We need a big InfiniBand switch for people who build AI clusters. They want fewer boxes between their servers, so this one has to give 144 links of 800 Gb/s through twin-port OSFP modules, plus one more OSFP port for managing the fabric and the usual console and Ethernet jacks. Expect 2,000 a year. It's a premium product: the silicon dominates the bill, so spend on uptime and cooling, but don't waste money on the metalwork.

It goes in a 19-inch rack to EIA-310 and gets 4U (177.8 mm). The posts are 450 mm apart, and 600 to 900 mm from front to rear. Keep it under 950 mm deep overall and under 50 kg. Power is 54 V from the upright busbar in the middle of the rack's rear, which can stand 2 mm off line either way; we may draw 8 kW. The modules are 22.58 x 13 mm, seat 74 mm deep and give off up to 33 W each. Air only, cold aisle to hot aisle, 35 C going in and no more than 25 C hotter coming out, even with one fan dead. It must pass the Class A radio emission limits. Modules get swapped from the front and fans from the rear, live and without tools. To swap the whole switch, a technician draws it forward onto a lift; it has to stop by itself, at least 300 mm out, not slide off onto the floor.

We're a normal electronics equipment maker: sheet-metal shop, welding, paint, machining and final assembly in house, with suppliers for castings, mouldings, extrusions, pressings, formed sections, springs, die-cut parts, circuit boards and cabling.

## Design

**What the brief comes to**

- Data: 72 twin-port cages x 1.6 Tb/s = 115.2 Tb/s, or four bought switch chips of 28.8 Tb/s at 650 W.
- Power: 4 x 740 W for the switch boards, 3 x 880 W for the port boards, 40 W for control and 8 x 170 W for fans make 7,000 W. At 54 V that is 130 A.
- Air: 7,000 / (1.15 x 1,005 x 20) = 0.30 m3/s at a rise of 20 C.
- Weight: 50 kg puts 245 N on each rail.

**Choices that set the layout**

| Question | Chosen | Rejected, and why |
|---|---|---|
| 72 ports in 4U | six rows of twelve, cages on both faces of three boards | four rows of eighteen: 18 x 23.5 = 423 mm of the 433.6 mm inside, so no room for jacks beside them |
| Ports to chips | twinax leads | board tracks: nearly 290 mm in a straight line at 200 Gb/s a lane, and more from the outer ports |
| 0.8 V supply | converter right under each chip | converter beside it: 650 / 0.8 = 812 A, and each 0.1 milliohm of path burns 66 W |
| Fans | eight of 80 mm, two high | 120 mm fans: one fits each side of the busbar clip, so one failure takes half the air |
| Rack support | telescoping rails with shelves | ears alone: the whole weight hangs from the front posts |

From front to rear come the port boards (to 160 mm), control board (168 to 262), switch boards (266 to 560), power board (566 to 644) and fans. The body ends at 800 mm.

**Letting a module in 74 mm**

The port is 22.88 x 13.3 mm, which leaves 0.3 mm of play each way. Two roof tabs stop the module 74 mm behind the mouth. The connector's foot stands behind that point. Its nose reaches 8 mm forward and 1.6 mm over the board, so the module's lower shell slides beneath. The cage is 0.2 mm stainless, because its contact fingers and latch flaps must spring.

**Getting 650 W out of each chip**

A vapour chamber of 100 x 170 mm spreads the heat, and twelve heat pipes lift it into 46 fins, 134 mm long, in a stack 90.3 mm high. The chamber overhangs the fins by 18 mm at each end, which leaves room for four sprung shoulder screws. I aim at about 75 N each, or 300 N on the chip. The shoulders seat on a 4 mm steel stiffener, so tightening can't crush the chip. A baffle closes the space above the fins and braces the side walls.

**Keeping seven fans useful when one stops**

Seven fans must move 43 l/s each, against 94 l/s in free air. A stopped fan or an empty bay would let air run backwards, so a box with two hinged flaps stands before each fan. Reversed air spreads the flaps over their windows; no springs are needed.

Squeezing the handle swings its hook 26 x sin 6 = 2.7 mm, and the hook bites only 1.5 mm. The plug then parts as the module slides out.

**Finding the busbar**

A bought 150 A clip floats 3 mm each way under a riveted hood and can rise 2 mm. Two 35 mm2 cables carry 3.7 A/mm2. Copper bars of 13 x 2 mm feed the switch boards: 30 A through the 15 mm2 left beside a screw hole is 2 A/mm2. A short sense contact on the clip enables the power stages last, so the main contacts make and break without load.

**Sliding 50 kg in and out**

The tray's skid plate has two troughs, which run in shelves welded to the rails. The troughs and the shelves' floors fit within the 4.5 mm below the tray. Each rail's front half has long slots, and four screws clamp the rear half anywhere from 600 to 900 mm. At 900 mm, a central load gives 245 x 900 / 4 = 55 Nm. On the slotted web, taken without its lip (section modulus about 930 mm3), that is 59 MPa.

Drawn forward, a spring leaf drops over a catch after 350 mm. A lip on the rail holds a strip on the chassis down. If a hand presses 100 N on the front, the lips see about 37 N each.

**Pieces and processes at 2,000 a year**

| Pieces | Material | Process | What it asks of the shape |
|---|---|---|---|
| Tray, faceplate, baffle, shelf, rails | steel DC01, 1.0 to 1.5 mm; galvanised for the rails' rear halves | turret punch, brake | tapped collars, bend reliefs |
| Lid, rear panels, hood, ears | steel DC01, 1.0 to 2.0 mm | laser, brake | plain flanges |
| Stiffener | mild steel, 4 mm | laser, brake, drill, tap | a lip clear of the windows |
| Skid plate, slide strips, rail shelves | galvanised steel; DC01 for the shelves | roll forming | one section all along |
| Cages (146,000 a year) | stainless 304 | multi-slide | slots wider than the strip is thick |
| Fan bays and carriers (16,000 each) | steel DC01, 0.8 mm | progressive die | flat blanks that fold simply |
| Fan handles; light pipes | PC-ABS V0; polycarbonate | injection moulding | draft, even walls |
| Fin stacks | aluminium 1050, nickel-plated | zipper fins, soldered | collars round the pipes |
| Small heat sinks | aluminium 6063 | extruded, sawn | stout, tapered fins |
| Busbars | copper, tinned | stamping | flat bars |
| Gaskets | conductive foam | steel-rule die | flat strips and frames |

Chips, converters, vapour chambers, fans, connectors, clip, jacks, standoffs and screws are bought.

**Assembly, from the floor up**

1. Weld the rear frame and lower fan bays to the tray, and the centre panel to them; press in the standoffs; screw on the skid plate.
2. Rivet the hood over the clip. Fit the fan boards and flap boxes, with the upper bays on their shelf.
3. Fit stiffener, insulator, power board, switch boards, control board, coolers and busbars.
4. Stack the three port boards on their carriers and posts, and plug in the leads.
5. Lower the baffle over the coolers; add faceplate and lid.
6. Fit slide strips and ears, slide the switch onto its rails, and add covers and fan modules.

**Check against the brief**

| Target | Verdict |
|---|---|
| 144 links, management port, jacks | met: 72 + 1 cages, console, USB and two Ethernet jacks |
| 19-inch rack, 4U | height met: 175 mm. Opening met: slide strips and latches span 447 mm of the 450. Width not met: the side covers span 509 mm, against 482.6 mm |
| Posts 600 to 900 mm apart | met from 720 mm up. Nearer than that, not met: the rail passes the rear post with no side clearance. Before release its front half must end ahead of that post, and the shelf's rear end, which then loses its support, be worked out again |
| Depth under 950 mm | met: 854 mm from label tab to clip, or 904 mm with the tab pulled out |
| Under 50 kg | to be tested; estimate about 37 kg without cables |
| 8 kW | met: 7.0 kW |
| Busbar 2 mm off line | met at rest height: 3 mm. Not shown when the clip has risen fully: 2.3 mm leaves only 0.3 mm for the chassis's own play in the rack, so the hood's notch for the sense contact must be widened before release |
| Module size and depth | met: 0.3 mm of play, 74 mm |
| 35 C in, 25 C rise, one fan dead | to be tested; sized for 20 C |
| Class A emissions | to be tested |
| Live swaps without tools | met in layout; forces to be tested |
| Stops at least 300 mm out | not met safely: the catch comes at about 350 mm, but the shelves' front edges may bend there under 50 kg |
| Cost | not costed; parts and assembly must be priced before release |

**Where it is weak**

None of the changes called for before release, here or in the table above, is in the model yet: it still has the catch at about 350 mm, the unstiffened shelves, the covers and ears at their present width, the rails' long front halves and the hood's window as it stands.

- The vents total 99 cm2. All the air through them alone would run at 0.30 / 0.0099 = 30 m/s, so much of it must pass through the ports and the modules' fins. This is the first thing to test, once the pressure drop from face to fans has been worked out against the fans' curve.
- Drawn out 350 mm, a centre of mass at mid-length lies only 16 mm behind the shelves' front edge. The load gathers there and averages about 240 MPa over the front 48 mm, with more at the very edge, which can bend DC01. The lift should take the weight early. Before release the catch must come sooner, though still at least 300 mm out, and the shelves' front ends must be stiffened to bear the whole 50 kg at their edge plus a hand that presses on the front, since modules left in the ports shift the centre of mass forward.
- The hood overlaps the clip's housing by only 2 mm above and below; at full rise only the upper edge holds it. The window's lower edge must come up 1.5 mm before release, which still clears the jaws.
- The side covers span 509 mm, wider than a standard 482.6 mm panel, so the rack needs free space beside its posts. Before release, covers and ears must both come within 482.6 mm, and the covers' hold beside the rack screws has to be worked out again.
- Foam gaskets earth only on bare metal, so their lands must be masked before painting.

design.py (build123d, millimetres) builds the pieces and their assembly, and ends with product, the parts list, where each made piece names the folder of its shop programs. Its other words: bodies: what moves as one, the first standing still; joins: how the copies of a body hold; joints: a tree, each at 0 in the pose drawn; after: joints that move first; holds_by: the pair that keeps a setting, or hand, or load; stops: copies that meet at the end of a range; cables: drawn only; order: each copy with the way it comes from, and how far; show: about six seconds of the product at work; stands: false if it is held, hung or bolted down; mounted: what a wall, door or bench holds; comes_out: pulls right out; limbs: a latch, tab or flap that bends as part of its piece; yearly: how many are made in a year; spec: the ratings, loads, sizes and flows of such a product; tools: tool points with their payload. Part 1 of 3:

FILE: design.py
"""4U InfiniBand switch: 72 OSFP ports, eight hot-swap fans, 54 V from the rack's busbar."""
from math import cos, degrees, radians, tan

from build123d import *


SIDES = (-1, 1)
CUT = Mode.SUBTRACT
M3_CLEAR, M4_CLEAR, M5_CLEAR, CLINCH_HOLE, CLINCH_HOLE_M4 = 3.4, 4.5, 5.5, 4.2, 7.1

# Chassis; the origin is the middle of the face's lower edge
WIDTH, HEIGHT = 438, 175
REAR = 800
SKIN, STEEL, THIN, TIGHT = 1.0, 1.2, 0.8, 0.5  # three sheets, and the tight bend radius
WALL_OUT = WIDTH / 2 - SKIN
WALL_IN = WALL_OUT - STEEL
BOTTOM = 4.5
FLOOR = BOTTOM + STEEL
SKID_X, SKID_RAMP, SKID_LIP = (206, 215.9), 1.6, (217.3, 4.1)  # the skid plate's two troughs: their floor, inner slope and outer edge
SKID_Y, SKID_SCREWS = (12, REAR), [(s * 130, y) for s in SIDES for y in (60, 250, 470, 630)]
LID_SKIRT, FRAME_SKIRT = 18, 20
LID_SCREWS = [(60 + k * 140, 165) for k in range(6)]

# Face
RIM, HEM_GAP = 10, 1.4
TIER_PITCH = 57
TIER_Z = [HEIGHT / 2 + k * TIER_PITCH for k in (-1, 0, 1)]
GROUP_PITCH = 108.4
GROUP_X = [k * GROUP_PITCH for k in (-1, 0, 1)]
FABRIC_X = -186.4  # the fabric-management port
VENT, VENT_PITCH, VENT_COLUMNS = 2.9, 4, 78
VENT_BANDS = [(TIER_PITCH / 2, 5, VENT), (78.4, 2, VENT)]  # middle from the face's centre, rows, height of a hole
VENT_BANDS += [(83.5, 1, 1.2)]
VENT_FIELDS = [(0, HEIGHT / 2 + s * z, VENT_COLUMNS, rows, h) for z, rows, h in VENT_BANDS for s in SIDES]
VENT_FIELDS += [(FABRIC_X, HEIGHT / 2 - z, 6, rows, h) for z, rows, h in [(53.6, 1, VENT), *VENT_BANDS[1:]]]
LAMP_D, LAMP_PITCH, PIPE_W, PIPE_TIP, PIPE_GAP = 1.5, 2.8, 1.7, 1.3, 1.6  # hole and pitch; a pipe's section, its tip, its foot over the board
PRESS = 0.08  # the crush ribs of light pipes and lamps, and the rail pegs' knurls, drawn plain
LAMP_X = [s * (x + k * LAMP_PITCH) for s in SIDES for x, n in ((50, 4), (158.8, 2)) for k in range(n)]
PIPES = [(10.3, 8), (13.1, 12)]  # height of the tip over the board's middle, reach to its LED
PIPE_PEGS, PIPE_PEG, PIPE_CLEAR = (5.2, 15.2), (1.2, 1.9), 0.3  # two pegs press into the board; room behind the faceplate
FABRIC_LAMP_X = -171.1
STATUS_X, STATUS_Z, RESET_X, RESET_D = [179.5 + k * 3.55 for k in range(4)], 51, 172.7, 3.2
RESET_SUNK = 1.5  # out of a finger's reach
CONSOLE_X, CONSOLE, ETHERNET_X, ETHERNET, JACK_DEPTH = 181, (19, 23), 202.9, (16.4, 25.8), 27
JACK_LAMP, JACK_LAMPS = (3.6, 1.6), [(s * 5.4, z) for s in SIDES for z in (2.2, 23.6)]
TAB_X, TAB_Z, TAB_H, TAB_T, TAB_OUT = -214, 150.2, 23.5, 2, 14
TAB_POSTS, TAB_TRAVEL, TAB_PAD = (14, 28), 50, (12, 2.5)  # foam washers press it on its screws' heads
BRACKET_Z, BRACKET_H, BRACKET_W, BRACKET_LEG = 95, 74, 48, 23
BRACKET_SCREWS = [(13, BRACKET_Z + s * 22) for s in SIDES]
GASKET, GASKET_SQUEEZE = (428, 2, 2), 0.6  # conductive foam
REAR_GASKET, SHELF_GASKET_L, REAR_GASKET_Y = (428, 3, 1.6), 166, -20  # these join lid and shelf to the bays and fans below them

# OSFP cage and connector, to the OSFP MSA
PORT_W, PORT_H, PORT_PITCH, CAGE_T, CAGE_L = 22.88, 13.3, 23.5, 0.2, 80
CAGE_W, CAGE_H, CAGE_Y = PORT_W + 2 * CAGE_T, PORT_H + 2 * CAGE_T, -1.5
CAGE_FLOOR, CAGE_LATCH, CAGE_STOP = 48, (24, 32), (73.2, 78)  # a module seats 74 behind the hems of the mouth
FINGER_Y, FINGER_W, FINGER_PRESS, MODULE_PLAY = (9, 16, 17.5), 2.4, 0.3, 0.3  # root, crest and tip of the fingers that press the module
TAILS, TAIL_W, TAIL_L, TAIL_HOLE = {-1: (54, 71), 1: (14, 36, 62)}, 1.0, 1.9, 1.1  # along each wall; sprung eye tails, drawn solid
OSFP_W, OSFP_H, OSFP_FOOT = 20, 5.4, (CAGE_STOP[0] + 0.3, CAGE_L)  # the connector's foot stands behind the seated module
OSFP_NOSE, OSFP_UNDERCUT, CARD_SLOT, CARD_Z, CARD_LEAD = 8, 1.6, (19, 1.2), 3, 0.3
PORT_X = [x + (k - 1.5) * PORT_PITCH for x in GROUP_X for k in range(4)]

# Boards: x and y extent, and screw holes
THICK_PCB, PCB, PCB_CORNER = 4.0, 1.6, 2
PORT_ROW = (THICK_PCB + CAGE_H) / 2
PORT_BOARD, CARRIER_Y, CARRIER_W = ((-203, 168), (3.5, 160)), 149, 26
PORT_HOLES = [(x, CARRIER_Y) for x in (-190, -78, 78, 158)]
TIER_POSTS = [(s * GROUP_PITCH / 2, 30) for s in SIDES]  # two columns from floor to lid set the height of the cages' mouths
CARRIER_SCREWS = [(CARRIER_Y + s * 5, -11) for s in SIDES]
MAIN_Z = BOTTOM + 20
MAIN_TOP, CONTROL_TOP = MAIN_Z + THICK_PCB, MAIN_Z + PCB
SWITCH_BOARD, SWITCH_HOLES = ((-50.5, 50.5), (266, 560)), [(s * 38, y) for s in SIDES for y in (296, 502)]
CONTROL_BOARD, CONTROL_BOARD_HOLES = ((-100, 100), (168, 262)), [(s * 92, 215) for s in SIDES]
POWER_BOARD, POWER_HOLES = ((-200, 200), (566, 644)), [(s * x, y) for s in SIDES for x, y in ((192, 604), (103, 574), (40, 637))]
FRONT_BOARD, FRONT_Z, FRONT_HOLES = ((169, 213), (2, 58)), BOTTOM + 8, [(175, 34), (207, 34)]
LAMP_BOARD, LAMP_Y, LAMP_HOLES = ((167, 205), (45, 70)), SKIN + 6, [(176, 64), (199, 64)]
FAN_BOARD, FAN_Z, FAN_HOLES = ((-160, 213), (655, 694)), BOTTOM + 6, [(x, 675) for x in (-153, -35, 100, 188)]

# Where the leads plug in, board by board
TWINAX = (40, 12, 6)
SWITCH_TWINAX_Y, PORT_TWINAX_X, PORT_TWINAX_Y = (276, 291, 306), [(k - 1.5) * 78 for k in range(4)], 128
SWITCH_FEED, PORT_FEED, CONTROL_FEED, FAN_FEED = (32, 283), (0, 127), (80, 250), (-14, 675)
FEED_PITCH, FEED_ROWS = 4.2, (2.75, -2.75)  # Mini-Fit Jr
FEED_HOLES = [((-1, 0, 1), FEED_ROWS, 1.8), (SIDES, (FEED_ROWS[0] + 7.3,), 3)]  # pins and pegs of its right-angle header
POWER_FEEDS, SENSE_LINK = [(s * 103, 587) for s in SIDES], (0, 598)
PCIE, SWITCH_PCIE, CONTROL_PCIE = (16, 8, 6), (-35, 307), [(-89, y) for y in (244, 230, 200, 186)]
SWITCH_FABRIC, PORT_FABRIC = (35, 307), (-153, PORT_TWINAX_Y)
SWITCH_LINKS, PORT_LINK, FAN_LINK, LAMP_LINK = [(-42, 280), (-42, 546)], (-176, 130), (14, 662), (188, 56)
FRONT_LINKS = [(191, 45), (181, 53), (201, 53)]
CONTROL_LINKS = {"port": [(-72, 176 + 12 * k) for k in range(3)], "switch": [(-72, 216 + 12 * k) for k in range(4)],
                 "front": [(65, 198), (65, 186), (65, 174)], "lamp": [(65, 210)]}

# Chips, coolers and power
VOLTS, CHIP_WATTS, MODULE_WATTS, FAN_WATTS, PORT_BOARD_WATTS, CONTROL_WATTS, SWITCH_WATTS = 54, 650, 33, 170, 880, 40, 740
FEED_WATTS = [SWITCH_WATTS + onward for onward in (PORT_BOARD_WATTS, CONTROL_WATTS, PORT_BOARD_WATTS, PORT_BOARD_WATTS)]
WATTS = sum(FEED_WATTS) + 8 * FAN_WATTS
CHIP, CHIP_X, CHIP_Y = (66, 66, 4.5), [(k - 1.5) * 103 for k in range(4)], 400
CONVERTER, PORT_SUPPLY_Y, BUS_SUPPLY_Y = (58, 23, 6), 101, 518
CORE_SUPPLY, CORE_PAD = (70, 74, 4), (68, 72, 1.25)  # hangs under its chip, and squeezes the gap pad on its heat sink to 1.0
CHAMBER, COOLER_HOLES = (100, 170, 4), [(s * 40, t * 76) for s in SIDES for t in SIDES]
CHAMBER_Z = MAIN_TOP + CHIP[2]
HEAT_PIPE, HEAT_PIPES = 8, [(s * 24, (k - 2.5) * 22) for s in SIDES for k in range(6)]
FIN_Z, FIN_W, FIN_L, FIN_T, FIN_PITCH, FINS, FIN_HOLE = CHAMBER_Z + CHAMBER[2], 100, 134, 0.3, 2, 46, HEAT_PIPE + 0.25
FIN_H = (FINS - 1) * FIN_PITCH + FIN_T
STIFFENER, STIFFENER_WINDOW, STIFFENER_LIP, INSULATOR = (412, 184, 4), (76, 80), 17, 1
STIFFENER_Z, STIFFENER_HOLES = MAIN_Z - INSULATOR, [(x, s * 58) for x in (-185, -103, 0, 103, 185) for s in SIDES]
SUNK_HEAD_M4, SHOULDER, SPRING_D, SPRING_WIRE = 8.96, 25, 8, 1.2
SPRING_L = STIFFENER_Z + SHOULDER - FIN_Z
BAFFLE_Y = CHIP_Y - STEEL / 2
BAFFLE_SCREWS = [(BAFFLE_Y + 12, z) for z in (115, 148)]
CONTROL, CONTROL_Y, CONTROL_HOLE = (55, 84, 18), 215, 2.7  # COM Express mini on a 5 mm connector, M2.5
SINK_BASE, SINK_PITCH = 3, 6
CONVERTER_SINK, CORE_SINK, CONTROL_SINK = (CONVERTER[0], 32, 20, 10), (95, CORE_SUPPLY[1], 12, 12), (*CONTROL[:2], 30, 7)  # width, length, height, fins
CONTROL_HOLES, CORE_HOLES = ([(s * x, t * y) for s in SIDES for t in SIDES] for x, y in ((23.5, 38), (42.5, 28)))
TERMINAL, TERMINAL_PIN, PIN_GRID, BUSBAR_W, BUSBAR_T = (13, 13, 9), 1.85, (3.3, 3.3, 4, 4), 13, 2
BUSBAR_X, BUSBAR_Y, INLET_Y, WASHER = 22, (548, 580), 618, (11, 5.3, 1.2)
LUG, EARTH_LUG, EARTH_POST = (18, 3, 5.3, 12, 26), (9.5, 1, 4.3, 5.5, 20), (0, 720)  # width, thickness, hole, barrel, length

# Fan bays; their origin is the middle of the bay, on the rear face
BAY_X = [s * x for s in SIDES for x in (87.7, 172.8)]
BAY_W, BAY_H, BAY_RISE, CENTRE_W = 80.8, 82.2, 84.7, 86
FAN, FAN_L, FAN_SCREW, PLENUM = 80, 86, 35.75, 14  # 80 mm fan, holes 71.5 apart
MODULE_H = FAN + 2 * THIN
BAY_FLOOR = -MODULE_H / 2 - 0.1 - THIN
BAY_Z = [FLOOR - BAY_FLOOR + k * BAY_RISE for k in (0, 1)]
NOSE = -(THIN + PLENUM + FAN_L)
SHELF_Y, SHELF_SCREWS = 650, [(y, BOTTOM + BAY_RISE + 13) for y in (660, 684)]
NOSE_LEAD, NOSE_ANGLE, NOSE_CHAMFER = 3.2, 30, 2.4  # the carrier's two noses find the bay's mouth
BRICK, BRICK_PITCH, GRILLE = (7.4, 3.8), (8.3, 4.7), (76.4, 75.8)  # outer bricks clear the bends
HANDLE_W, HANDLE_H, HANDLE_OUT, HANDLE_WALL, HANDLE_FEET = 74, 15, 23, 3, (33.6, -24)
HANDLE_PILOT = (2.3, 10)  # for 2.9 tapping screws
HOOK_Y, HOOK_H, HOOK_BITE, LATCH_ANGLE = -8, 10, 1.5, 6
HOOK_SEAT = (HOOK_Y - 6.5, HOOK_Y + 0.6)
FAN_SCREWS, FAN_LAMP, FAN_LAMP_D, FAN_LAMP_L = [(s * FAN_SCREW, s * FAN_SCREW) for s in SIDES], (FAN_SCREW, -FAN_SCREW), 4, 8
PLUG, PLUG_X, SOCKET, FAN_TRAVEL = (8, 12, 6.6), 33, (12, 14, 10.4), 130
PLUG_Z, SOCKET_Y = FAN_Z + PCB + SOCKET[2] / 2 - BAY_Z[0], REAR + NOSE - 5

# A flap box stands before each fan: the draught folds its two flaps together, and air that flows back spreads them on their windows
BAY_FRONT, BOX_FRONT, BOX_LIP, BOX_Z = NOSE - 2.7, -145.6, NOSE - NOSE_LEAD - 0.2, (-24.4, 41)
BOX_SCREWS, BOX_WINDOW, BOX_POST = [(s * 15, -31) for s in SIDES], (33.5, 58), 7
PIN_D, PIN_HOLE, PIN_L, FLAP_L, FLAP_H, FLAP_OPEN, FLAP_STOP = 1.7, 1.9, 67, 38.5, 62, 10, 24
KNUCKLE_R, KNUCKLES, KNUCKLE_PLAY = PIN_HOLE / 2, [(-31.7, -26.7), (21.5, 26.5)], 0.1  # two flaps interleave on one pin
HINGE_Y, HINGE_Z = BOX_FRONT + 2 * THIN + KNUCKLE_R + KNUCKLE_PLAY, sum(BOX_Z) / 2

# Busbar clip, open-rack 48 V, and the earth point
CLIP_Z, CLIP_TIP, HOOD_W, HOOD_Z, HOOD_OUT = 129, 40, 34.4, (109, 149.6), 23
CLIP_BOSS, CLIP_FLOAT, CLIP_RISE, CLIP_PLAY = (22, 12, 12), 3, 2, 0.3  # it floats 3 across and 2 up
JAW_X, JAW_H, JAW_ROOT, JAW_TEETH = (3.6, 8.2), 25, 27, [(-11.7, 1.6, 9.5), (-8, 1, 9.2), (0, 1, 9.2), (8, 1, 9.2), (11.7, 1.6, 9.5)]  # a tooth's height, width and reach
CHEEK_X, EARTH_PLATE = 10.5, (12.4, 21.4, 0.4)  # where an earth plate is seated; its reach, height and thickness
EARTH_TEETH = [(10.3, 0.7), (9, 1.3), (9, 2), (9.8, 3), (9.8, 5.4), (9, 6.3), (9, 7), (10.3, 7.6), (10.3, 8.8), (9.6, 9.3), (9.6, 11)]  # the upper half of its free edge
SILL_TOP = HOOD_Z[0] - 0.2
FLOAT_PLATE = (HOOD_W - 2 * SKIN - 0.4, 2 * (CLIP_Z - SILL_TOP), 2)
CENTRE_X = [s * (BAY_X[2] - BAY_W / 2 - THIN) for s in SIDES]  # between the walls of the inner bays
HOOD_RIVETS = [(s * 24.7, z) for s in SIDES for z in (116.8, 138)]
SILL_RIVETS = [(s * 22.2, 100.6) for s in SIDES]
PANEL_Y, RIVET_HOLE = REAR - SKIN, 3.1
EARTH_NOTCH, EARTH_SCREWS = (37.4, 26), [(s * 12.9, 16.2) for s in SIDES]

# Rails and ears, to the 19-inch rack (EIA-310)
RACK_X, FLANGE_X, OPENING = 465.1 / 2, 240.2, 450
RACK_Z = [z - (4 * 44.45 - HEIGHT) / 2 for z in (6.35, 22.23, 38.1, 50.8, 66.68)]
RAIL_T, RAIL_H = 1.5, 86
RAIL_IN = OPENING / 2 - RAIL_T
LEDGE_LIP, LEDGE_FLOOR, LEDGE_STEP, LEDGE_TOP = (197.4, 202.2, 2), (204.6, 217.3, 0.6), (219, 3.6), 10.5  # a rail's joggled shelf: raised lip, floor, step and welded leg
LEDGE_Y, TIE_Y = (34, REAR - 2), (700, 740)
RAIL_Y, RAIL_SPANS = (24, 770), (600, 900)  # between the rack's posts as drawn, and the depths that the rails slide to
RAIL_L, EXTENSION_L, RAIL_CLAMPS = 720, 450, {57: (400, 430), 20: (330, 360)}  # screws by height, measured from the rear post
NUT_PLATE, NUT_SCREWS = (12, 70, 5), [(3.65, z) for z in (13.2, 27.2, 43.1, 57.1)]
PEG_Z, RAIL_BOLT, EAR_BOLTS, RACK_WASHER = RACK_Z[::4], RACK_Z[1], RACK_Z[2:4], (13, 5.3, 1.2)  # the washer spans the post's 9.5 square hole
STRIP_Z, STRIP_H, STRIP_STEP, STRIP_RAMP = 38, 53, 0.7, (50.5, 58)  # above the ramp its web steps in toward the chassis
STRIP_Y, STRIP_POST, LATCH_Y = (132, REAR - 2), 3, 300
STRIP_X = WALL_IN + STRIP_POST
STRIP_SCREWS = [(y, s * 8) for y in (LATCH_Y, 630) for s in SIDES]
LIP_Y, LIP_Z, LIP_W = 80, STRIP_Z + STRIP_H / 2 + 0.5, 6.2  # the rail's lip holds the slide strip down
CATCH_Y, CATCH, CATCH_GAP, DRAW = 52, (8, 10, 1.4), 0.6, 350  # a lanced catch stops the latch before the switch can tip
LATCH_W, LATCH_T, LATCH_LAND = 24, 0.6, 8
EAR_T, EAR_H, EAR_Z = 2, 66, sum(EAR_BOLTS) / 2
EAR_SCREWS = [(y, s * 23) for y in (40, 64) for s in SIDES]
COVER_X, COVER_W = 237.4, 34.2
COVER_SLOTS, COVER_DROP, STUD_D, STUD_NECK = [(10, s * 18) for s in SIDES], 2.5, 5.4, 3.6  # a cover is pushed on and drops into keyholes


def across(axis, at):
    """The plane across an axis; its coordinates are (y, z), (x, z) or (x, y)."""
    return {"x": Plane.YZ.offset(at), "y": Plane.XZ.offset(-at), "z": Plane.XY.offset(at)}[axis]


def sweep_along(axis, span, profile, mode=Mode.ADD):
    """Extrudes a flat profile from one end of the span to the other."""
    way = {"x": (1, 0, 0), "y": (0, 1, 0), "z": (0, 0, 1)}[axis]
    extrude(across(axis, min(span)) * profile, max(span) - min(span), dir=way, mode=mode)


def block(xs, ys, zs, mode=Mode.ADD):
    with Locations((min(xs), min(ys), min(zs))):
        Box(*[max(v) - min(v) for v in (xs, ys, zs)], align=Align.MIN, mode=mode)


def placed(places, piece):
    return [place * piece for place in places]


def about(middle, size):
    return middle - size / 2, middle + size / 2


def rounds(axis, span, points, d, mode=CUT):
    """Round holes, or pins, along an axis."""
    with BuildSketch() as circles:
        with Locations(*points):
            Circle(d / 2)
    sweep_along(axis, span, circles.sketch, mode)


def collars(axis, face, way, points, thread=3, t=STEEL):
    """Tapped collars, drawn up from a face of the sheet."""
    top = face + way * min({3: 1.1, 4: 1.3}[thread], 1.25 * t)
    rounds(axis, (face, top), points, thread + t, Mode.ADD)
    rounds(axis, (face - way * t, top), points, thread)


def bent(axis, span, points, t, radius=None):
    """Sheet bent about an axis; the points follow one face, and the metal lies to their left."""
    left = [(Vector(b) - Vector(a)).normalized().rotate(Axis.Z, 90) for a, b in zip(points, points[1:])]
    other = [Vector(p) + (a + b) * t / (1 + a.dot(b)) for p, a, b in zip(points, left[:1] + left, left + left[-1:])]
    with BuildSketch() as section:
        Polygon(*points, *other[::-1], align=None)
        for p, q, a, b in zip(points[1:], other[1:], left, left[1:]):
            for corner, r in zip((p, q) if a.cross(b).Z < 0 else (q, p), (radius or t, (radius or t) + t)):
                fillet(section.vertices().sort_by_distance(corner)[0], r)
    sweep_along(axis, span, section.sketch)


def curl(axis, span, centre, radius, t, start, angle):
    """A hem or knuckle: sheet rolled about a centre."""
    with BuildSketch() as section:
        with BuildLine():
            inner, outer = (CenterArc(centre, r, start, angle) for r in (radius, radius + t))
            Line(inner @ 0, outer @ 0)
            Line(inner @ 1, outer @ 1)
        make_face()
    sweep_along(axis, span, section.sketch)


def channel(axis, span, half, base, tips, t, radius=None):
    """A U whose outside is 2 x half wide, from its base to the tips of its legs."""
    points = [(-half, tips), (-half, base), (half, base), (half, tips)]
    bent(axis, span, points if tips > base else points[::-1], t, radius)


def perforated(part, ys, holes):
    """The part with many small holes through its sheet between two y, drawn as inner wires of both faces."""
    sheet = [part.faces().filter_by(Axis.Y).filter_by_position(Axis.Y, y - 0.01, y + 0.01).sort_by(SortBy.AREA)[-1] for y in ys]
    rims = [placed([across("y", y).location], Compound(holes))[0].wires() for y in ys]
    skin = [Face(face.outer_wire(), [*face.inner_wires(), *rim]) for face, rim in zip(sheet, rims)]
    walls = [Face.extrude(edge, (0, ys[1] - ys[0], 0)) for rim in rims[0] for edge in rim.edges()]
    return Solid(Shell([*skin, *walls, *(part.faces() - sheet)]))

# ---- Chassis

def make_tray():
    tab_y, tab_w = PANEL_Y - SKIN, EARTH_NOTCH[0] + 10
    with BuildPart() as tray:
        channel("y", (SKIN, PANEL_Y), WALL_OUT, BOTTOM, HEIGHT - 2 * SKIN, STEEL)
        block(about(0, tab_w + 4), (tab_y - 4, REAR), (0, FLOOR), CUT)
        bent("x", about(0, tab_w), [(tab_y - 6, BOTTOM), (tab_y, BOTTOM), (tab_y, EARTH_NOTCH[1] + 10)], STEEL)  # earth tab
        collars("y", tab_y - STEEL, -1, EARTH_SCREWS)
        collars("z", FLOOR, 1, SKID_SCREWS)
        rounds("z", (0, FLOOR), MAIN_POSTS + CONTROL_POSTS + FRONT_HOLES + FAN_HOLES + TIER_POSTS, CLINCH_HOLE)
        rounds("z", (0, FLOOR), STIFFENER_POSTS + [EARTH_POST], CLINCH_HOLE_M4)
        rounds("x", (-WIDTH, 0), [(y, TAB_Z) for y in TAB_POSTS], CLINCH_HOLE)
        rounds("x", about(0, WIDTH), STRIP_POSTS, CLINCH_HOLE)
        rounds("x", about(0, WIDTH), WALL_SCREWS, M3_CLEAR)
        for s in SIDES:
            collars("x", s * WALL_IN, -s, LID_SCREWS)
            collars("x", s * WALL_IN, -s, [(y, EAR_Z + z) for y, z in EAR_SCREWS], 4)
    return tray.part


def make_skid_plate():
    """The bright sheet under the tray; its two troughs slide in the rails' shelves."""
    (inner, outer), low = SKID_X, LEDGE_FLOOR[2] + STEEL
    trough = [(inner - SKID_RAMP, BOTTOM - THIN), (inner, low), (outer, low), SKID_LIP]
    with BuildPart() as plate:
        bent("y", SKID_Y, [(-x, z) for x, z in trough[::-1]] + trough, THIN)
        rounds("z", (0, BOTTOM), SKID_SCREWS, M3_CLEAR)
    return plate.part


def make_lid():
    with BuildPart() as lid:
        channel("y", (SKIN, PANEL_Y), WIDTH / 2, HEIGHT, HEIGHT - LID_SKIRT, SKIN)
        rounds("x", about(0, WIDTH), LID_SCREWS, M3_CLEAR)
    return lid.part


def make_faceplate():
    hem_r = HEM_GAP / 2
    hem_x, hem_y = WIDTH / 2 - SKIN - hem_r, SKIN + hem_r - RIM
    side = hem_x - hem_r
    lip = side - 2 * SKIN - TIGHT
    opening_h = CAGE_H + 6 * CAGE_T + 0.4
    with BuildPart() as plate:
        channel("z", (0, HEIGHT), side, SKIN, hem_y, SKIN, TIGHT)
        for s in SIDES:
            curl("z", (0, HEIGHT), (s * hem_x, hem_y), hem_r, SKIN, 180, 180)
            block((s * WALL_OUT, s * WIDTH / 2), (hem_y, 0.9), (0, HEIGHT))
        for zs in ((0, 2), (HEIGHT - 2, HEIGHT)):
            block(about(0, 2 * (lip + SKIN)), (0, SKIN), zs, CUT)
        bent("x", about(0, 2 * lip), [(-RIM, 0), (SKIN, 0), (SKIN, HEIGHT), (-RIM, HEIGHT)], SKIN, TIGHT)
        block((-side, TAB_X + TAB_T / 2 + 0.4), (-1, SKIN), about(TAB_Z, TAB_H + 0.8), CUT)
        with BuildSketch() as openings:
            with Locations(*[(x, z + s * PORT_ROW) for x in GROUP_X for z in TIER_Z for s in SIDES]):
                RectangleRounded(4 * PORT_PITCH + 0.5, opening_h, 0.8)
            with Locations((FABRIC_X, TIER_Z[0] - PORT_ROW)):
                RectangleRounded(PORT_PITCH + 0.5, opening_h, 0.8)
            for x, (w, h) in ((CONSOLE_X, CONSOLE), (ETHERNET_X, ETHERNET)):
                with Locations((x, FRONT_Z + PCB + h / 2)):
                    Rectangle(w + 0.8, h + 0.8)
            with Locations((RESET_X, STATUS_Z)):
                Circle(RESET_D / 2)
        sweep_along("y", (0, SKIN), openings.sketch, CUT)
    holes = placed([Pos(x, z) for x, z in LAMPS], Circle(LAMP_D / 2).wire())
    for x, z, columns, rows, h in VENT_FIELDS:
        holes += placed([Pos(x, z) * p for p in GridLocations(VENT_PITCH, VENT_PITCH, columns, rows)], Rectangle(VENT, h).wire())
    return perforated(plate.part, (0, SKIN), holes)


def make_face_bracket():
    with BuildPart() as bracket:
        bent("z", about(0, BRACKET_H), [(WALL_IN - BRACKET_W, SKIN), (WALL_IN, SKIN), (WALL_IN, SKIN + BRACKET_LEG)], STEEL)
        collars("x", WALL_IN - STEEL, -1, [(y, z - BRACKET_Z) for y, z in BRACKET_SCREWS])
        rounds("y", (0, 5), [(x, z - BRACKET_Z) for x, z in LAMP_HOLES], CLINCH_HOLE)
    return bracket.part


def make_gasket():
    with BuildPart() as gasket:
        Box(*GASKET)
    return gasket.part


def make_rear_gasket():
    return make_slab(REAR_GASKET)


def make_shelf_gasket():
    return make_slab((SHELF_GASKET_L, *REAR_GASKET[1:]))


def make_port_gasket(columns=4, rows=(-PORT_ROW, PORT_ROW)):
    """A foam frame behind the faceplate that hugs the cages and earths them."""
    w = (columns - 1) * PORT_PITCH + CAGE_W
    with BuildPart() as gasket:
        with BuildSketch() as frame:
            Rectangle(w + 4, max(rows) - min(rows) + CAGE_H + 5)
            with Locations(*[(0, z) for z in rows]):
                Rectangle(w - 2 * GASKET_SQUEEZE, CAGE_H - 2 * GASKET_SQUEEZE, mode=CUT)
        sweep_along("y", (0, GASKET[1]), frame.sketch)
    return gasket.part


def make_fabric_gasket():
    return make_port_gasket(1, (0,))


def make_label_tab():
    front, back = TAB_POSTS[0], TAB_POSTS[1] + TAB_TRAVEL
    with BuildPart() as tab:
        with BuildSketch() as outline:
            with Locations(((back + 8 - TAB_OUT) / 2, 0)):
                RectangleRounded(back + 8 + TAB_OUT, TAB_H, 3)
            with Locations(((front + back) / 2, 0)):
                SlotCenterToCenter(back - front, CLINCH_HOLE + 0.3, mode=CUT)
            with Locations((6 - TAB_OUT, 5)):
                Circle(2.5, mode=CUT)
        sweep_along("x", about(0, TAB_T), outline.sketch)
    return tab.part


def make_tab_pad():
    return make_tube(TAB_PAD[0], CLINCH_HOLE, TAB_PAD[1])


def make_baffle():
    back, foot = BAFFLE_Y + STEEL, MAIN_Z - STIFFENER_LIP
    with BuildPart() as baffle:
        channel("z", (foot, HEIGHT - SKIN - 0.5), WALL_IN, BAFFLE_Y, BAFFLE_Y + 22, STEEL)
        block(about(0, STIFFENER[0] + 2), (BAFFLE_Y, back), (0, FIN_Z + FIN_H + 1.5), CUT)
        for s in SIDES:
            collars("x", s * (WALL_IN - STEEL), -s, BAFFLE_SCREWS)
    return baffle.part


def make_port_carrier():
    ends = CARRIER_W - 4 * STEEL
    with BuildPart() as carrier:
        channel("x", about(0, 2 * WALL_IN - 12), CARRIER_W / 2, 0, -9, STEEL)
        channel("y", about(0, ends - 2), WALL_IN, 0, -18, STEEL)
        collars("z", -STEEL, -1, [(x, 0) for x, _ in PORT_HOLES])
        for s in SIDES:
            collars("x", s * (WALL_IN - STEEL), -s, [(y - CARRIER_Y, z) for y, z in CARRIER_SCREWS])
    return carrier.part


# ---- Ports

def make_cage():
    t, half, slit = CAGE_T, CAGE_W / 2, 2 * CAGE_T
    (root, tip), stop_x = CAGE_LATCH, 9.3
    finger_room = (FINGER_Y[0] - 1, FINGER_Y[2] + slit)

    def finger(face, inward, play):
        crest = play + FINGER_PRESS
        return [(face + inward * depth, y) for depth, y in zip((0, 0, crest, crest - 0.15), (FINGER_Y[0] - 2, *FINGER_Y))]

    with BuildPart() as cage:
        bent("y", (0, CAGE_L), [(half, 0), (half, CAGE_H), (-half, CAGE_H), (-half, 0), (half - t - 0.05, 0)], t)
        block((-half, half - t), (CAGE_FLOOR, CAGE_L), (0, 0.6), CUT)  # room for the connector
        block((-half, t - half), (CAGE_FLOOR + 1, CAGE_L), (0, 0.6))
        bent("x", about(0, PORT_W - 1), [(CAGE_L + 0.6, 0.3), (CAGE_L + 0.6, CAGE_H), (CAGE_L - 1, CAGE_H)], t)
        with BuildSketch() as bars:  # rear vents
            with Locations((0, 8.2)), GridLocations(1.75, 0, 11, 1):
                Rectangle(1.2, 5)
        sweep_along("y", (CAGE_L, CAGE_L + 1), bars.sketch, CUT)
        with Locations((0, CAGE_L - 7, CAGE_H)), GridLocations(4.5, 0, 4, 1):  # roof vents
            Box(3.5, 10, 1, mode=CUT)
        for x in (-5, 5):
            block(about(x, FINGER_W + 2 * slit), finger_room, (CAGE_H - t, CAGE_H), CUT)
            bent("x", about(x, FINGER_W), [(y, z) for z, y in finger(CAGE_H, -1, MODULE_PLAY)][::-1], t, 2)
        for s in SIDES:
            for y in TAILS[s]:
                block((s * half, s * (half - t)), about(y, TAIL_W), (-TAIL_L, 0))
            block((s * half, s * (half - t)), (root - 1, tip + slit), about(5, 4 + 2 * slit), CUT)
            flap = [(s * half, root - 2), (s * half, root), (s * (half - 0.9), tip)]  # latch flap
            bent("z", about(5, 4), flap[::s], t, 2)
            block((s * half, s * (half - t)), finger_room, about(9, FINGER_W + 2 * slit), CUT)
            bent("z", about(9, FINGER_W), finger(s * half, -s, MODULE_PLAY / 2)[::s], t, 2)
            block((s * 5, s * (stop_x + 0.7)), (CAGE_STOP[0] - slit, CAGE_STOP[1] + slit), (CAGE_H - t, CAGE_H), CUT)
            stop = [(s * (stop_x + 1.3), CAGE_H), (s * stop_x, CAGE_H), (s * stop_x, CAGE_H - 3.5)]  # the module meets its edge
            bent("y", CAGE_STOP, stop[::s], t)
            for x in (-7.8, -2.6, 2.6, 7.8):  # hemmed fingers lead the cage into its opening
                z = CAGE_H / 2 + s * (CAGE_H / 2 + t)
                block(about(x, 4.4), (-0.4, 0), (z - s * t, z - s * 2 * t))
                curl("x", about(x, 4.4), (-0.4, z), t, t, 90, 180)
                block(about(x, 4.4), (-0.4, 1.8), (z + s * t, z + s * 2 * t))
    return cage.part


def make_osfp_connector():
    """Its nose takes the module's card; the module's lower shell slides under the nose, and its walls pass on both sides."""
    nose = (OSFP_FOOT[0] - OSFP_NOSE, OSFP_FOOT[0])
    with BuildPart() as connector:
        block(about(0, OSFP_W), OSFP_FOOT, (0, OSFP_H))
        block(about(0, OSFP_W), nose, (OSFP_UNDERCUT, OSFP_H))
        block(about(0, CARD_SLOT[0]), nose, about(CARD_Z, CARD_SLOT[1]), CUT)
        chamfer(connector.faces().sort_by(Axis.Y)[0].inner_wires().edges(), CARD_LEAD)
    return connector.part


def make_light_pipe(pipes=PIPES):
    """Bent guides on a spine; it stands on two feet, whose pegs are pressed into the board."""
    half, face, front, (d, length) = PIPE_W / 2, THICK_PCB / 2, SKIN + PIPE_CLEAR, PIPE_PEG
    (toe, heel), (top, back), width = PIPE_PEGS, pipes[-1], about(0, PIPE_W)
    with BuildPart() as pipe:
        for z, reach in pipes:
            bent("x", width, [(reach + half, face + PIPE_GAP), (reach + half, z + half), (front, z + half)], PIPE_W, 3)
        bent("x", width, [(front, top + PIPE_W), (front, face), (toe + half, face)], PIPE_W, TIGHT)
        bent("x", width, [(heel + half, face), (heel + half, face + 5), (back, face + 5)], PIPE_W, TIGHT)
        rounds("z", (face - length, face), [(0, y) for y in PIPE_PEGS], d + PRESS, Mode.ADD)
        chamfer(pipe.edges().group_by(Axis.Z)[0], 0.25)
        rounds("y", (0, front), [(0, z) for z, _ in pipes], PIPE_TIP, Mode.ADD)
        chamfer(pipe.edges().group_by(Axis.Y)[0], 0.2)
    return pipe.part


def make_fabric_pipe():
    return make_light_pipe(PIPES[1:])


def rj45(z, up):
    """The opening for an RJ45 plug, its latch up or down."""
    for w, reach in ((11.9, 3.45), (6.3, 5), (3.9, 6.3)):
        block(about(0, w), (-1, 15), (z - up * 3.45, z + up * reach), CUT)


def make_console_jack():
    with BuildPart() as jack:
        block(about(0, CONSOLE[0]), (0, JACK_DEPTH), (0, CONSOLE[1]))
        rj45(15, 1)
        block(about(0, 12.5), (0, 9), about(4.7, 5.1), CUT)  # USB type A
        block(about(0, 11.1), (0.5, 9), about(5.7, 1.8))
    return jack.part


def make_ethernet_jack():
    with BuildPart() as jack:
        block(about(0, ETHERNET[0]), (0, JACK_DEPTH), (0, ETHERNET[1]))
        for s in SIDES:
            rj45(ETHERNET[1] / 2 + s * 5.4, s)
        block(about(0, ETHERNET[0]), (0, 0.4), about(ETHERNET[1] / 2, 0.6), CUT)
        for x, z in JACK_LAMPS:
            block(about(x, JACK_LAMP[0]), (0, 2), about(z, JACK_LAMP[1]), CUT)
    return jack.part


def make_reset_switch():
    with BuildPart() as switch:
        block(about(0, 6), about(0, 6), (0, 3.5))
        rounds("z", (2.2, 3.5), [(0, 0)], 2.8)
    return switch.part


# ---- Boards and what they carry

def board(extent, t, holes):
    with BuildSketch() as outline:
        with Locations(tuple(low for low, _ in extent)):
            RectangleRounded(*[high - low for low, high in extent], PCB_CORNER, align=Align.MIN)
    sweep_along("z", (0, t), outline.sketch)
    rounds("z", (0, t), holes, 3.2)


def make_port_board():
    with BuildPart() as pcb:
        board(PORT_BOARD, THICK_PCB, PORT_HOLES + TIER_POSTS)
        rounds("z", (0, THICK_PCB), TAIL_HOLES, TAIL_HOLE)
        rounds("z", (0, THICK_PCB), PEG_HOLES, PIPE_PEG[0])
        for columns, ys, d in FEED_HOLES:
            rounds("z", (0, THICK_PCB), [(PORT_FEED[0] + k * FEED_PITCH, PORT_FEED[1] + y) for k in columns for y in ys], d)
    return pcb.part


def terminal_holes(places):
    rounds("z", (0, THICK_PCB), [(x + pin.position.X, y + pin.position.Y) for x, y in places for pin in GridLocations(*PIN_GRID)], TERMINAL_PIN)


def make_switch_board():
    with BuildPart() as pcb:
        board(SWITCH_BOARD, THICK_PCB, SWITCH_HOLES)
        rounds("z", (0, THICK_PCB), [(x, CHIP_Y + y) for x, y in COOLER_HOLES], M5_CLEAR)
        terminal_holes([(s * BUSBAR_X, BUSBAR_Y[0]) for s in SIDES])
    return pcb.part


def make_control_board():
    with BuildPart() as pcb:
        board(CONTROL_BOARD, PCB, CONTROL_BOARD_HOLES)
        rounds("z", (0, PCB), CONTROL_POSTS, CONTROL_HOLE)
    return pcb.part


def make_power_board():
    with BuildPart() as pcb:
        board(POWER_BOARD, THICK_PCB, POWER_HOLES)
        terminal_holes(OUTLETS + INLETS)
    return pcb.part


def make_fan_board():
    with BuildPart() as pcb:
        board(FAN_BOARD, PCB, FAN_HOLES)
    return pcb.part


def make_front_board():
    with BuildPart() as pcb:
        board(FRONT_BOARD, PCB, FRONT_HOLES)
    return pcb.part


def make_lamp_board():
    with BuildPart() as pcb:
        board(LAMP_BOARD, PCB, LAMP_HOLES)
    return pcb.part


def make_slab(size, holes=(), d=0):
    """A plain bought part that stands on z = 0."""
    with BuildPart() as slab:
        Box(*size, align=(Align.CENTER, Align.CENTER, Align.MIN))
        if holes:
            rounds("z", (0, size[2]), holes, d)
    return slab.part


def make_vapour_chamber():
    with BuildPart() as chamber:
        add(make_slab(CHAMBER, COOLER_HOLES, 5.3))
        rounds("z", (0, CHAMBER[2] + FIN_H), HEAT_PIPES, HEAT_PIPE, Mode.ADD)
    return chamber.part


def make_fin_stack():
    with BuildPart() as stack:
        with BuildSketch() as section:
            with Locations((0, FIN_H / 2)):
                Rectangle(FIN_W, FIN_H)
                with GridLocations(0, FIN_PITCH, 1, FINS - 1):
                    Rectangle(FIN_W - 2 * FIN_T, FIN_PITCH - FIN_T, mode=CUT)
        sweep_along("y", about(0, FIN_L), section.sketch)
        rounds("z", (0, FIN_H), HEAT_PIPES, FIN_HOLE + 2 * FIN_T, Mode.ADD)  # collars
        rounds("z", (0, FIN_H), HEAT_PIPES, FIN_HOLE)
    return stack.part


def make_stiffener():
    w, half, t = STIFFENER[0], STIFFENER[1] / 2, STIFFENER[2]
    with BuildPart() as plate:
        bent("x", about(0, w), [(half, 0), (-half, 0), (-half, -STIFFENER_LIP)], t)
        for x in CHIP_X:  # the lip lets air pass only toward the converters
            block(about(x, CORE_SUPPLY[0] - 10), (-half, 2 * t + 2 - half), (0, -STIFFENER_LIP), CUT)
        with BuildSketch():
            with Locations(*[(x, 0) for x in CHIP_X]):
                RectangleRounded(*STIFFENER_WINDOW, 2)
                with Locations(*COOLER_HOLES):
                    Circle(2)  # M4
                with Locations(*CORE_HOLES):
                    Circle(1.5)  # M3
        extrude(amount=-t, mode=CUT)
        with Locations(*STIFFENER_HOLES):
            CounterSinkHole(M4_CLEAR / 2, SUNK_HEAD_M4 / 2, t, 90)
    return plate.part


def make_insulator():
    """Keeps the switch boards' vias off the stiffener, and overhangs the edges of its windows."""
    with BuildPart() as sheet:
        with BuildSketch():
            RectangleRounded(*STIFFENER[:2], 2)
            with Locations(*[(x, 0) for x in CHIP_X]):
                RectangleRounded(*[size - 3 for size in STIFFENER_WINDOW], 2, mode=CUT)
                with Locations(*COOLER_HOLES):
                    Circle(M5_CLEAR / 2, mode=CUT)
        extrude(amount=INSULATOR)
    return sheet.part


def extruded_sink(width, length, height, fins):
    with BuildSketch() as section:
        Rectangle(width, SINK_BASE, align=(Align.CENTER, Align.MIN))
        with GridLocations(SINK_PITCH, 0, fins, 1):
            Trapezoid(2.4, height, 89, align=(Align.CENTER, Align.MIN))
    sweep_along("y", about(0, length), section.sketch)


def make_converter_sink():
    with BuildPart() as sink:
        extruded_sink(*CONVERTER_SINK)
    return sink.part


def make_core_sink():
    with BuildPart() as sink:
        extruded_sink(*CORE_SINK)
        rounds("z", (0, SINK_BASE), CORE_HOLES, M3_CLEAR)
    return sink.part

def make_control_sink():
    with BuildPart() as sink:
        extruded_sink(*CONTROL_SINK)
        rounds("z", (0, SINK_BASE), CONTROL_HOLES, CONTROL_HOLE)
    return sink.part


def make_busbar():
    pitch = BUSBAR_Y[1] - BUSBAR_Y[0]
    with BuildPart() as bar:
        with BuildSketch():
            RectangleRounded(BUSBAR_W, pitch + BUSBAR_W, 3)
            with GridLocations(0, pitch, 1, 2):
                Circle(M5_CLEAR / 2, mode=CUT)
        extrude(amount=BUSBAR_T)
    return bar.part


def make_lug(width, t, hole, barrel, length):
    with BuildPart() as lug:
        block(about(0, width), (-width / 2, 12), (0, t))
        rounds("y", (10, length), [(0, barrel / 2)], barrel, Mode.ADD)
        rounds("z", (0, t), [(0, 0)], hole)
    return lug.part


# ---- Rear

def make_rear_frame():
    with BuildPart() as frame:
        channel("z", (BOTTOM + 2, HEIGHT - LID_SKIRT - 0.5), WIDTH / 2, 0, -FRAME_SKIRT, SKIN)
        block(about(0, WIDTH), (-FRAME_SKIRT, 0), about(LIP_Z + RAIL_T / 2, 5), CUT)  # the rails' lips pass here
        block(about(0, WIDTH - 4 * SKIN), (-SKIN, 0), (BOTTOM, HEIGHT))
        for z in BAY_Z:
            for x, w in [(x, BAY_W) for x in BAY_X] + [(0, CENTRE_W)]:
                block(about(x, w), (-SKIN, 0), about(z, BAY_H), CUT)
    return frame.part


def make_centre_panel():
    left, right = CENTRE_X
    with BuildPart() as panel:
        bent("z", (FLOOR, HEIGHT - SKIN - 0.4), [(right, -35), (right, 0), (left, 0), (left, -35)], SKIN, TIGHT)
        for z in BAY_Z:  # room for the fans' hooks
            block((right - SKIN, right), [y + SKIN for y in HOOK_SEAT], about(z, HOOK_H + 3), CUT)
        block(CENTRE_X, about(REAR_GASKET_Y + SKIN, REAR_GASKET[1] + 1), (BAY_Z[1] + MODULE_H / 2, HEIGHT), CUT)  # gasket seat
        block(about(0, EARTH_NOTCH[0]), (-SKIN, 0), (0, EARTH_NOTCH[1]), CUT)
        low, top = about(CLIP_Z, CLIP_BOSS[1])
        block(about(0, CLIP_BOSS[0] + 2 * CLIP_FLOAT), (-SKIN, 0), (low - CLIP_PLAY, top + CLIP_RISE), CUT)  # the clip floats in it
        rounds("y", (-SKIN, 0), HOOD_RIVETS + SILL_RIVETS, RIVET_HOLE)
    return panel.part


def make_clip_hood():
    half, (low, top), wing, wing_top = HOOD_W / 2, HOOD_Z, 29.8, 144.3
    with BuildPart() as hood:
        hat = [(wing, SKIN), (half, SKIN), (half, HOOD_OUT), (-half, HOOD_OUT), (-half, SKIN), (-wing, SKIN)]
        bent("z", HOOD_Z, hat, SKIN)
        block(about(0, 2 * wing), (0, 3), (wing_top, top), CUT)
        fillet(hood.edges().filter_by(Axis.Y).filter_by(lambda e: abs(e.center().X) > wing - 0.1), 4.5)
        with BuildSketch() as window:
            with Locations((0, CLIP_Z)):
                RectangleRounded(26, 30, 1)
            with Locations((0, CLIP_Z + 14)):
                RectangleRounded(8.6, 8.8, 1.2)
        sweep_along("y", (HOOD_OUT - SKIN, HOOD_OUT), window.sketch, CUT)
        rounds("y", (0, SKIN), HOOD_RIVETS, RIVET_HOLE)
    return hood.part


def make_hood_sill():
    with BuildPart() as sill:
        with BuildSketch() as flange:
            with Locations((0, 99.4)):
                RectangleRounded(54, 14, 2)
        sweep_along("y", (0, SKIN), flange.sketch)
        bent("x", about(0, HOOD_W - 1.4), [(HOOD_OUT, SILL_TOP), (0, SILL_TOP), (0, SILL_TOP - 5)], SKIN, TIGHT)
        rounds("y", (0, SKIN), SILL_RIVETS, RIVET_HOLE)
    return sill.part


def make_float_plate():
    """Stands on the sill and can rise between the hood's walls; the clip slides across in its slot."""
    with BuildPart() as plate:
        with BuildSketch() as outline:
            RectangleRounded(*FLOAT_PLATE[:2], 1)
            Rectangle(CLIP_BOSS[0] + 2 * CLIP_FLOAT, CLIP_BOSS[1] + CLIP_PLAY, mode=CUT)
        sweep_along("y", (0, FLOAT_PLATE[2]), outline.sketch)
    return plate.part


def make_clip_housing():
    back = FLOAT_PLATE[2] + CLIP_PLAY
    with BuildPart() as clip:
        block(about(0, 26), (back, HOOD_OUT - SKIN - CLIP_PLAY), about(0, 34))
        block(about(0, CLIP_BOSS[0]), (-CLIP_BOSS[2], back), about(0, CLIP_BOSS[1]))
        block(about(0, 2 * JAW_X[1]), (back, JAW_ROOT), about(0, JAW_H))
        block(about(0, 2 * CHEEK_X), (HOOD_OUT + 2 * CLIP_PLAY, JAW_ROOT), about(0, EARTH_PLATE[1]))
        block(about(0, 4), (back, CLIP_TIP - 10), (12, 14.5))  # the short sense contact
    return clip.part


def make_clip_jaw():
    (inner, outer), tip = JAW_X, CLIP_TIP + SKIN
    with BuildPart() as jaw:
        with BuildSketch() as section:
            Polygon((inner, JAW_ROOT), (outer, JAW_ROOT), (outer, tip), (outer - 0.7, tip), (inner, tip - 7), align=None)
        sweep_along("z", about(0, JAW_H), section.sketch)
        for z, width, reach in JAW_TEETH:
            block((outer, reach), (tip - 3, tip), about(z, width))
    return jaw.part


def make_clip_plate():
    """The sprung earth plate outside each jaw; its toothed edge leans in between the jaw's teeth."""
    (reach, height, t), root = EARTH_PLATE, HOOD_OUT + 2 * CLIP_PLAY
    edge = [(x, -z) for x, z in EARTH_TEETH[::-1]] + EARTH_TEETH
    with BuildPart() as plate:
        bent("z", about(0, height), [(CHEEK_X + t, root), (CHEEK_X + t, root + 1.5), (reach, JAW_ROOT + 2), (JAW_X[1] + 1, CLIP_TIP - 2)], t, 1)
        with BuildSketch() as teeth:
            Polygon(*edge, (0, height), (0, -height), align=None)
        sweep_along("y", (JAW_ROOT, CLIP_TIP), teeth.sketch, CUT)
    return plate.part


def make_shelf():
    ends = (SHELF_Y, SHELF_SCREWS[1][0] + 10)
    with BuildPart() as shelf:
        channel("y", ends, WALL_IN, 0, 22, STEEL)
        block(about(0, 2 * WALL_IN - 8), (SHELF_Y, PANEL_Y), (0, STEEL))
        block(about(0, 2 * WALL_IN - 4), (ends[1] + 3, PANEL_Y), (0, STEEL))
        block((CENTRE_X[0] - 0.4, CENTRE_X[1] + 0.4), (ends[1] + 30, REAR), (0, STEEL), CUT)  # the clip's cables rise here
        rounds("z", (0, STEEL), FAN_HOLES, CLINCH_HOLE)
        for s in SIDES:
            collars("x", s * (WALL_IN - STEEL), -s, [(y, z - BOTTOM - BAY_RISE) for y, z in SHELF_SCREWS])
    return shelf.part


def make_fan_bay():
    half, top, tab_y = BAY_W / 2 + THIN, BAY_FLOOR + BAY_RISE - STEEL, BOX_LIP - 2 * THIN
    with BuildPart() as bay:
        channel("y", (BAY_FRONT, -SKIN), half, BAY_FLOOR, top, THIN, TIGHT)
        for x, z in BOX_SCREWS:
            bent("x", about(x, 12), [(tab_y, z + 5.5), (tab_y, BAY_FLOOR), (BAY_FRONT + 2, BAY_FLOOR)], THIN, TIGHT)
        collars("y", tab_y, -1, BOX_SCREWS, t=THIN)
        block((-half, 0), HOOK_SEAT, about(0, HOOK_H + 3), CUT)  # latch seat
        block((-half, half), about(REAR_GASKET_Y, REAR_GASKET[1] + 1), (MODULE_H / 2, top), CUT)  # gasket seat
    return bay.part


def make_flap_box():
    (low, top), bend, lip_y, stop_y = BOX_Z, THIN + TIGHT, BOX_LIP - THIN, HINGE_Y + FLAP_STOP + THIN
    stop_w = 2 * (FLAP_STOP * tan(radians(FLAP_OPEN)) + KNUCKLE_R / cos(radians(FLAP_OPEN)))
    with BuildPart() as box:
        channel("z", (low + bend, top - bend), BAY_W / 2 + THIN, BOX_FRONT, BAY_FRONT - 0.2, THIN, TIGHT)
        bent("x", about(0, BAY_W - 2 * TIGHT), [(stop_y - 2.5, top), (BOX_FRONT, top), (BOX_FRONT, low), (lip_y - 1.5, low)], THIN, TIGHT)
        bent("x", about(0, stop_w), [(stop_y, top - 6), (stop_y, top), (stop_y - 4, top)], THIN, TIGHT)  # keeps the open flaps apart
        bent("x", (1.5 - BAY_W / 2, PLUG_X - SOCKET[0] / 2 - 0.5), [(lip_y - 3, low), (lip_y, low), (lip_y, BAY_FLOOR + bend + 0.1)], THIN, TIGHT)  # stops the module
        with BuildSketch() as windows:
            with Locations((0, HINGE_Z)), GridLocations(BOX_WINDOW[0] + BOX_POST, 0, 2, 1):
                RectangleRounded(*BOX_WINDOW, 2)
        sweep_along("y", (BOX_FRONT, BOX_FRONT + THIN), windows.sketch, CUT)
        rounds("y", (lip_y, BOX_LIP), BOX_SCREWS, M3_CLEAR)
        rounds("z", BOX_Z, [(0, HINGE_Y)], PIN_HOLE)
    return box.part


def make_flap():
    xs, gap = (-KNUCKLE_R - THIN, -KNUCKLE_R), KNUCKLE_R + THIN + 0.5
    with BuildPart() as flap:
        block(xs, (-FLAP_L, -gap), about(0, FLAP_H))
        for zs in KNUCKLES:
            block(xs, (-2 * gap, 0), zs)
            curl("z", zs, (0, 0), KNUCKLE_R, THIN, -90, 270)
    return flap.part


def make_flap_pin():
    with BuildPart() as pin:
        rounds("z", (-PIN_L, 0), [(0, 0)], PIN_D, Mode.ADD)
        chamfer(pin.edges().group_by(Axis.Z)[0], 0.5)
        rounds("z", (0, 0.5), [(0, 0)], 3, Mode.ADD)
    return pin.part


def make_fan_carrier():
    w, half = FAN - 0.2, MODULE_H / 2
    with BuildPart() as carrier:
        bent("x", about(0, w), [(NOSE + 2, -half), (0, -half), (0, half), (NOSE + 2, half)], THIN, TIGHT)
        for s in SIDES:  # a tab for the fan and a nose on each leg
            tip = (NOSE - NOSE_LEAD, s * (half - (NOSE_LEAD - 0.4) * tan(radians(NOSE_ANGLE))))
            bent("x", (-s * w / 2, s * 27), [(NOSE + 4, s * half), (NOSE - 0.4, s * half), tip][::s], THIN, TIGHT)
            chamfer(carrier.edges().filter_by(lambda e: abs(e.length - THIN) < 0.01).sort_by_distance((-s * w / 2, *tip))[0], NOSE_CHAMFER)
            bent("x", (s * 29, s * w / 2), [(NOSE + 4, s * half), (NOSE - THIN, s * half), (NOSE - THIN, s * 30)][::s], THIN, TIGHT)
        with BuildSketch() as grille:
            for count, rows in ((8, (-8, 8)), (9, range(-7, 8, 2)), (10, range(-6, 7, 2))):
                with Locations(*[(0, row * BRICK_PITCH[1]) for row in rows]), GridLocations(BRICK_PITCH[0], 0, count, 1):
                    Rectangle(*BRICK)
            Rectangle(*GRILLE, mode=Mode.INTERSECT)
            for x, z, land in ((-30, 0, (20, 23.5)), (34, 0, (10, 14)), (35, -35.3, (11, 9.4))):  # under handle and lamp
                with Locations((x, z)):
                    Rectangle(*land, mode=CUT)
        block((-w / 2, 3.8 - HANDLE_W / 2), (-THIN, 0), about(0, HOOK_H + 1), CUT)  # room and stop for the latch
        rounds("y", (-THIN, 0), [(x, 0) for x in HANDLE_FEET], 3.2)
        rounds("y", (-THIN, 0), [FAN_LAMP], FAN_LAMP_D)
        rounds("y", (NOSE - THIN, NOSE), FAN_SCREWS, 5.1)
    return perforated(carrier.part, (-THIN, 0), [brick.wire() for brick in grille.faces() if brick.area > 6])


def make_fan_handle():
    half, wall, hook = HANDLE_W / 2, HANDLE_WALL, -BAY_W / 2 - HOOK_BITE
    inside, foot, rib = HANDLE_OUT - wall, HANDLE_FEET[1], 0.6 * wall
    with BuildPart() as handle:
        with BuildSketch() as grip:
            Polygon((half, 0.5), (half, HANDLE_OUT), (-half, HANDLE_OUT), (-half - 1, 2), (1 - half, 2), (2 - half, inside),
                    (foot - rib / 2, inside), (foot - rib / 2, 0.5), (foot + rib / 2, 0.5), (foot + rib / 2, inside),
                    (half - wall, inside), (half - wall, 0.5), align=None)
            fillet(grip.vertices().group_by(Axis.Y)[-1], 2.5)
            fillet(grip.vertices().filter_by_position(Axis.Y, inside - 0.01, inside + 0.01), 1)
        extrude(amount=HANDLE_H / 2, both=True, taper=1)
        with BuildSketch():  # the latch, on the free leg
            Polygon((-half - 0.9, 3), (-half - 2, HOOK_Y), (hook, HOOK_Y), (hook, HOOK_Y - 0.7), (-half - 2.2, HOOK_Y - 5.5),
                    (0.6 - half, HOOK_Y - 5.5), (0.9 - half, 3), align=None)
        extrude(amount=HOOK_H / 2, both=True, taper=1)
        rounds("y", (0, 12), [(x, 0) for x in HANDLE_FEET], 6, Mode.ADD)
        rounds("y", (0, HANDLE_PILOT[1]), [(x, 0) for x in HANDLE_FEET], HANDLE_PILOT[0])
    return handle.part
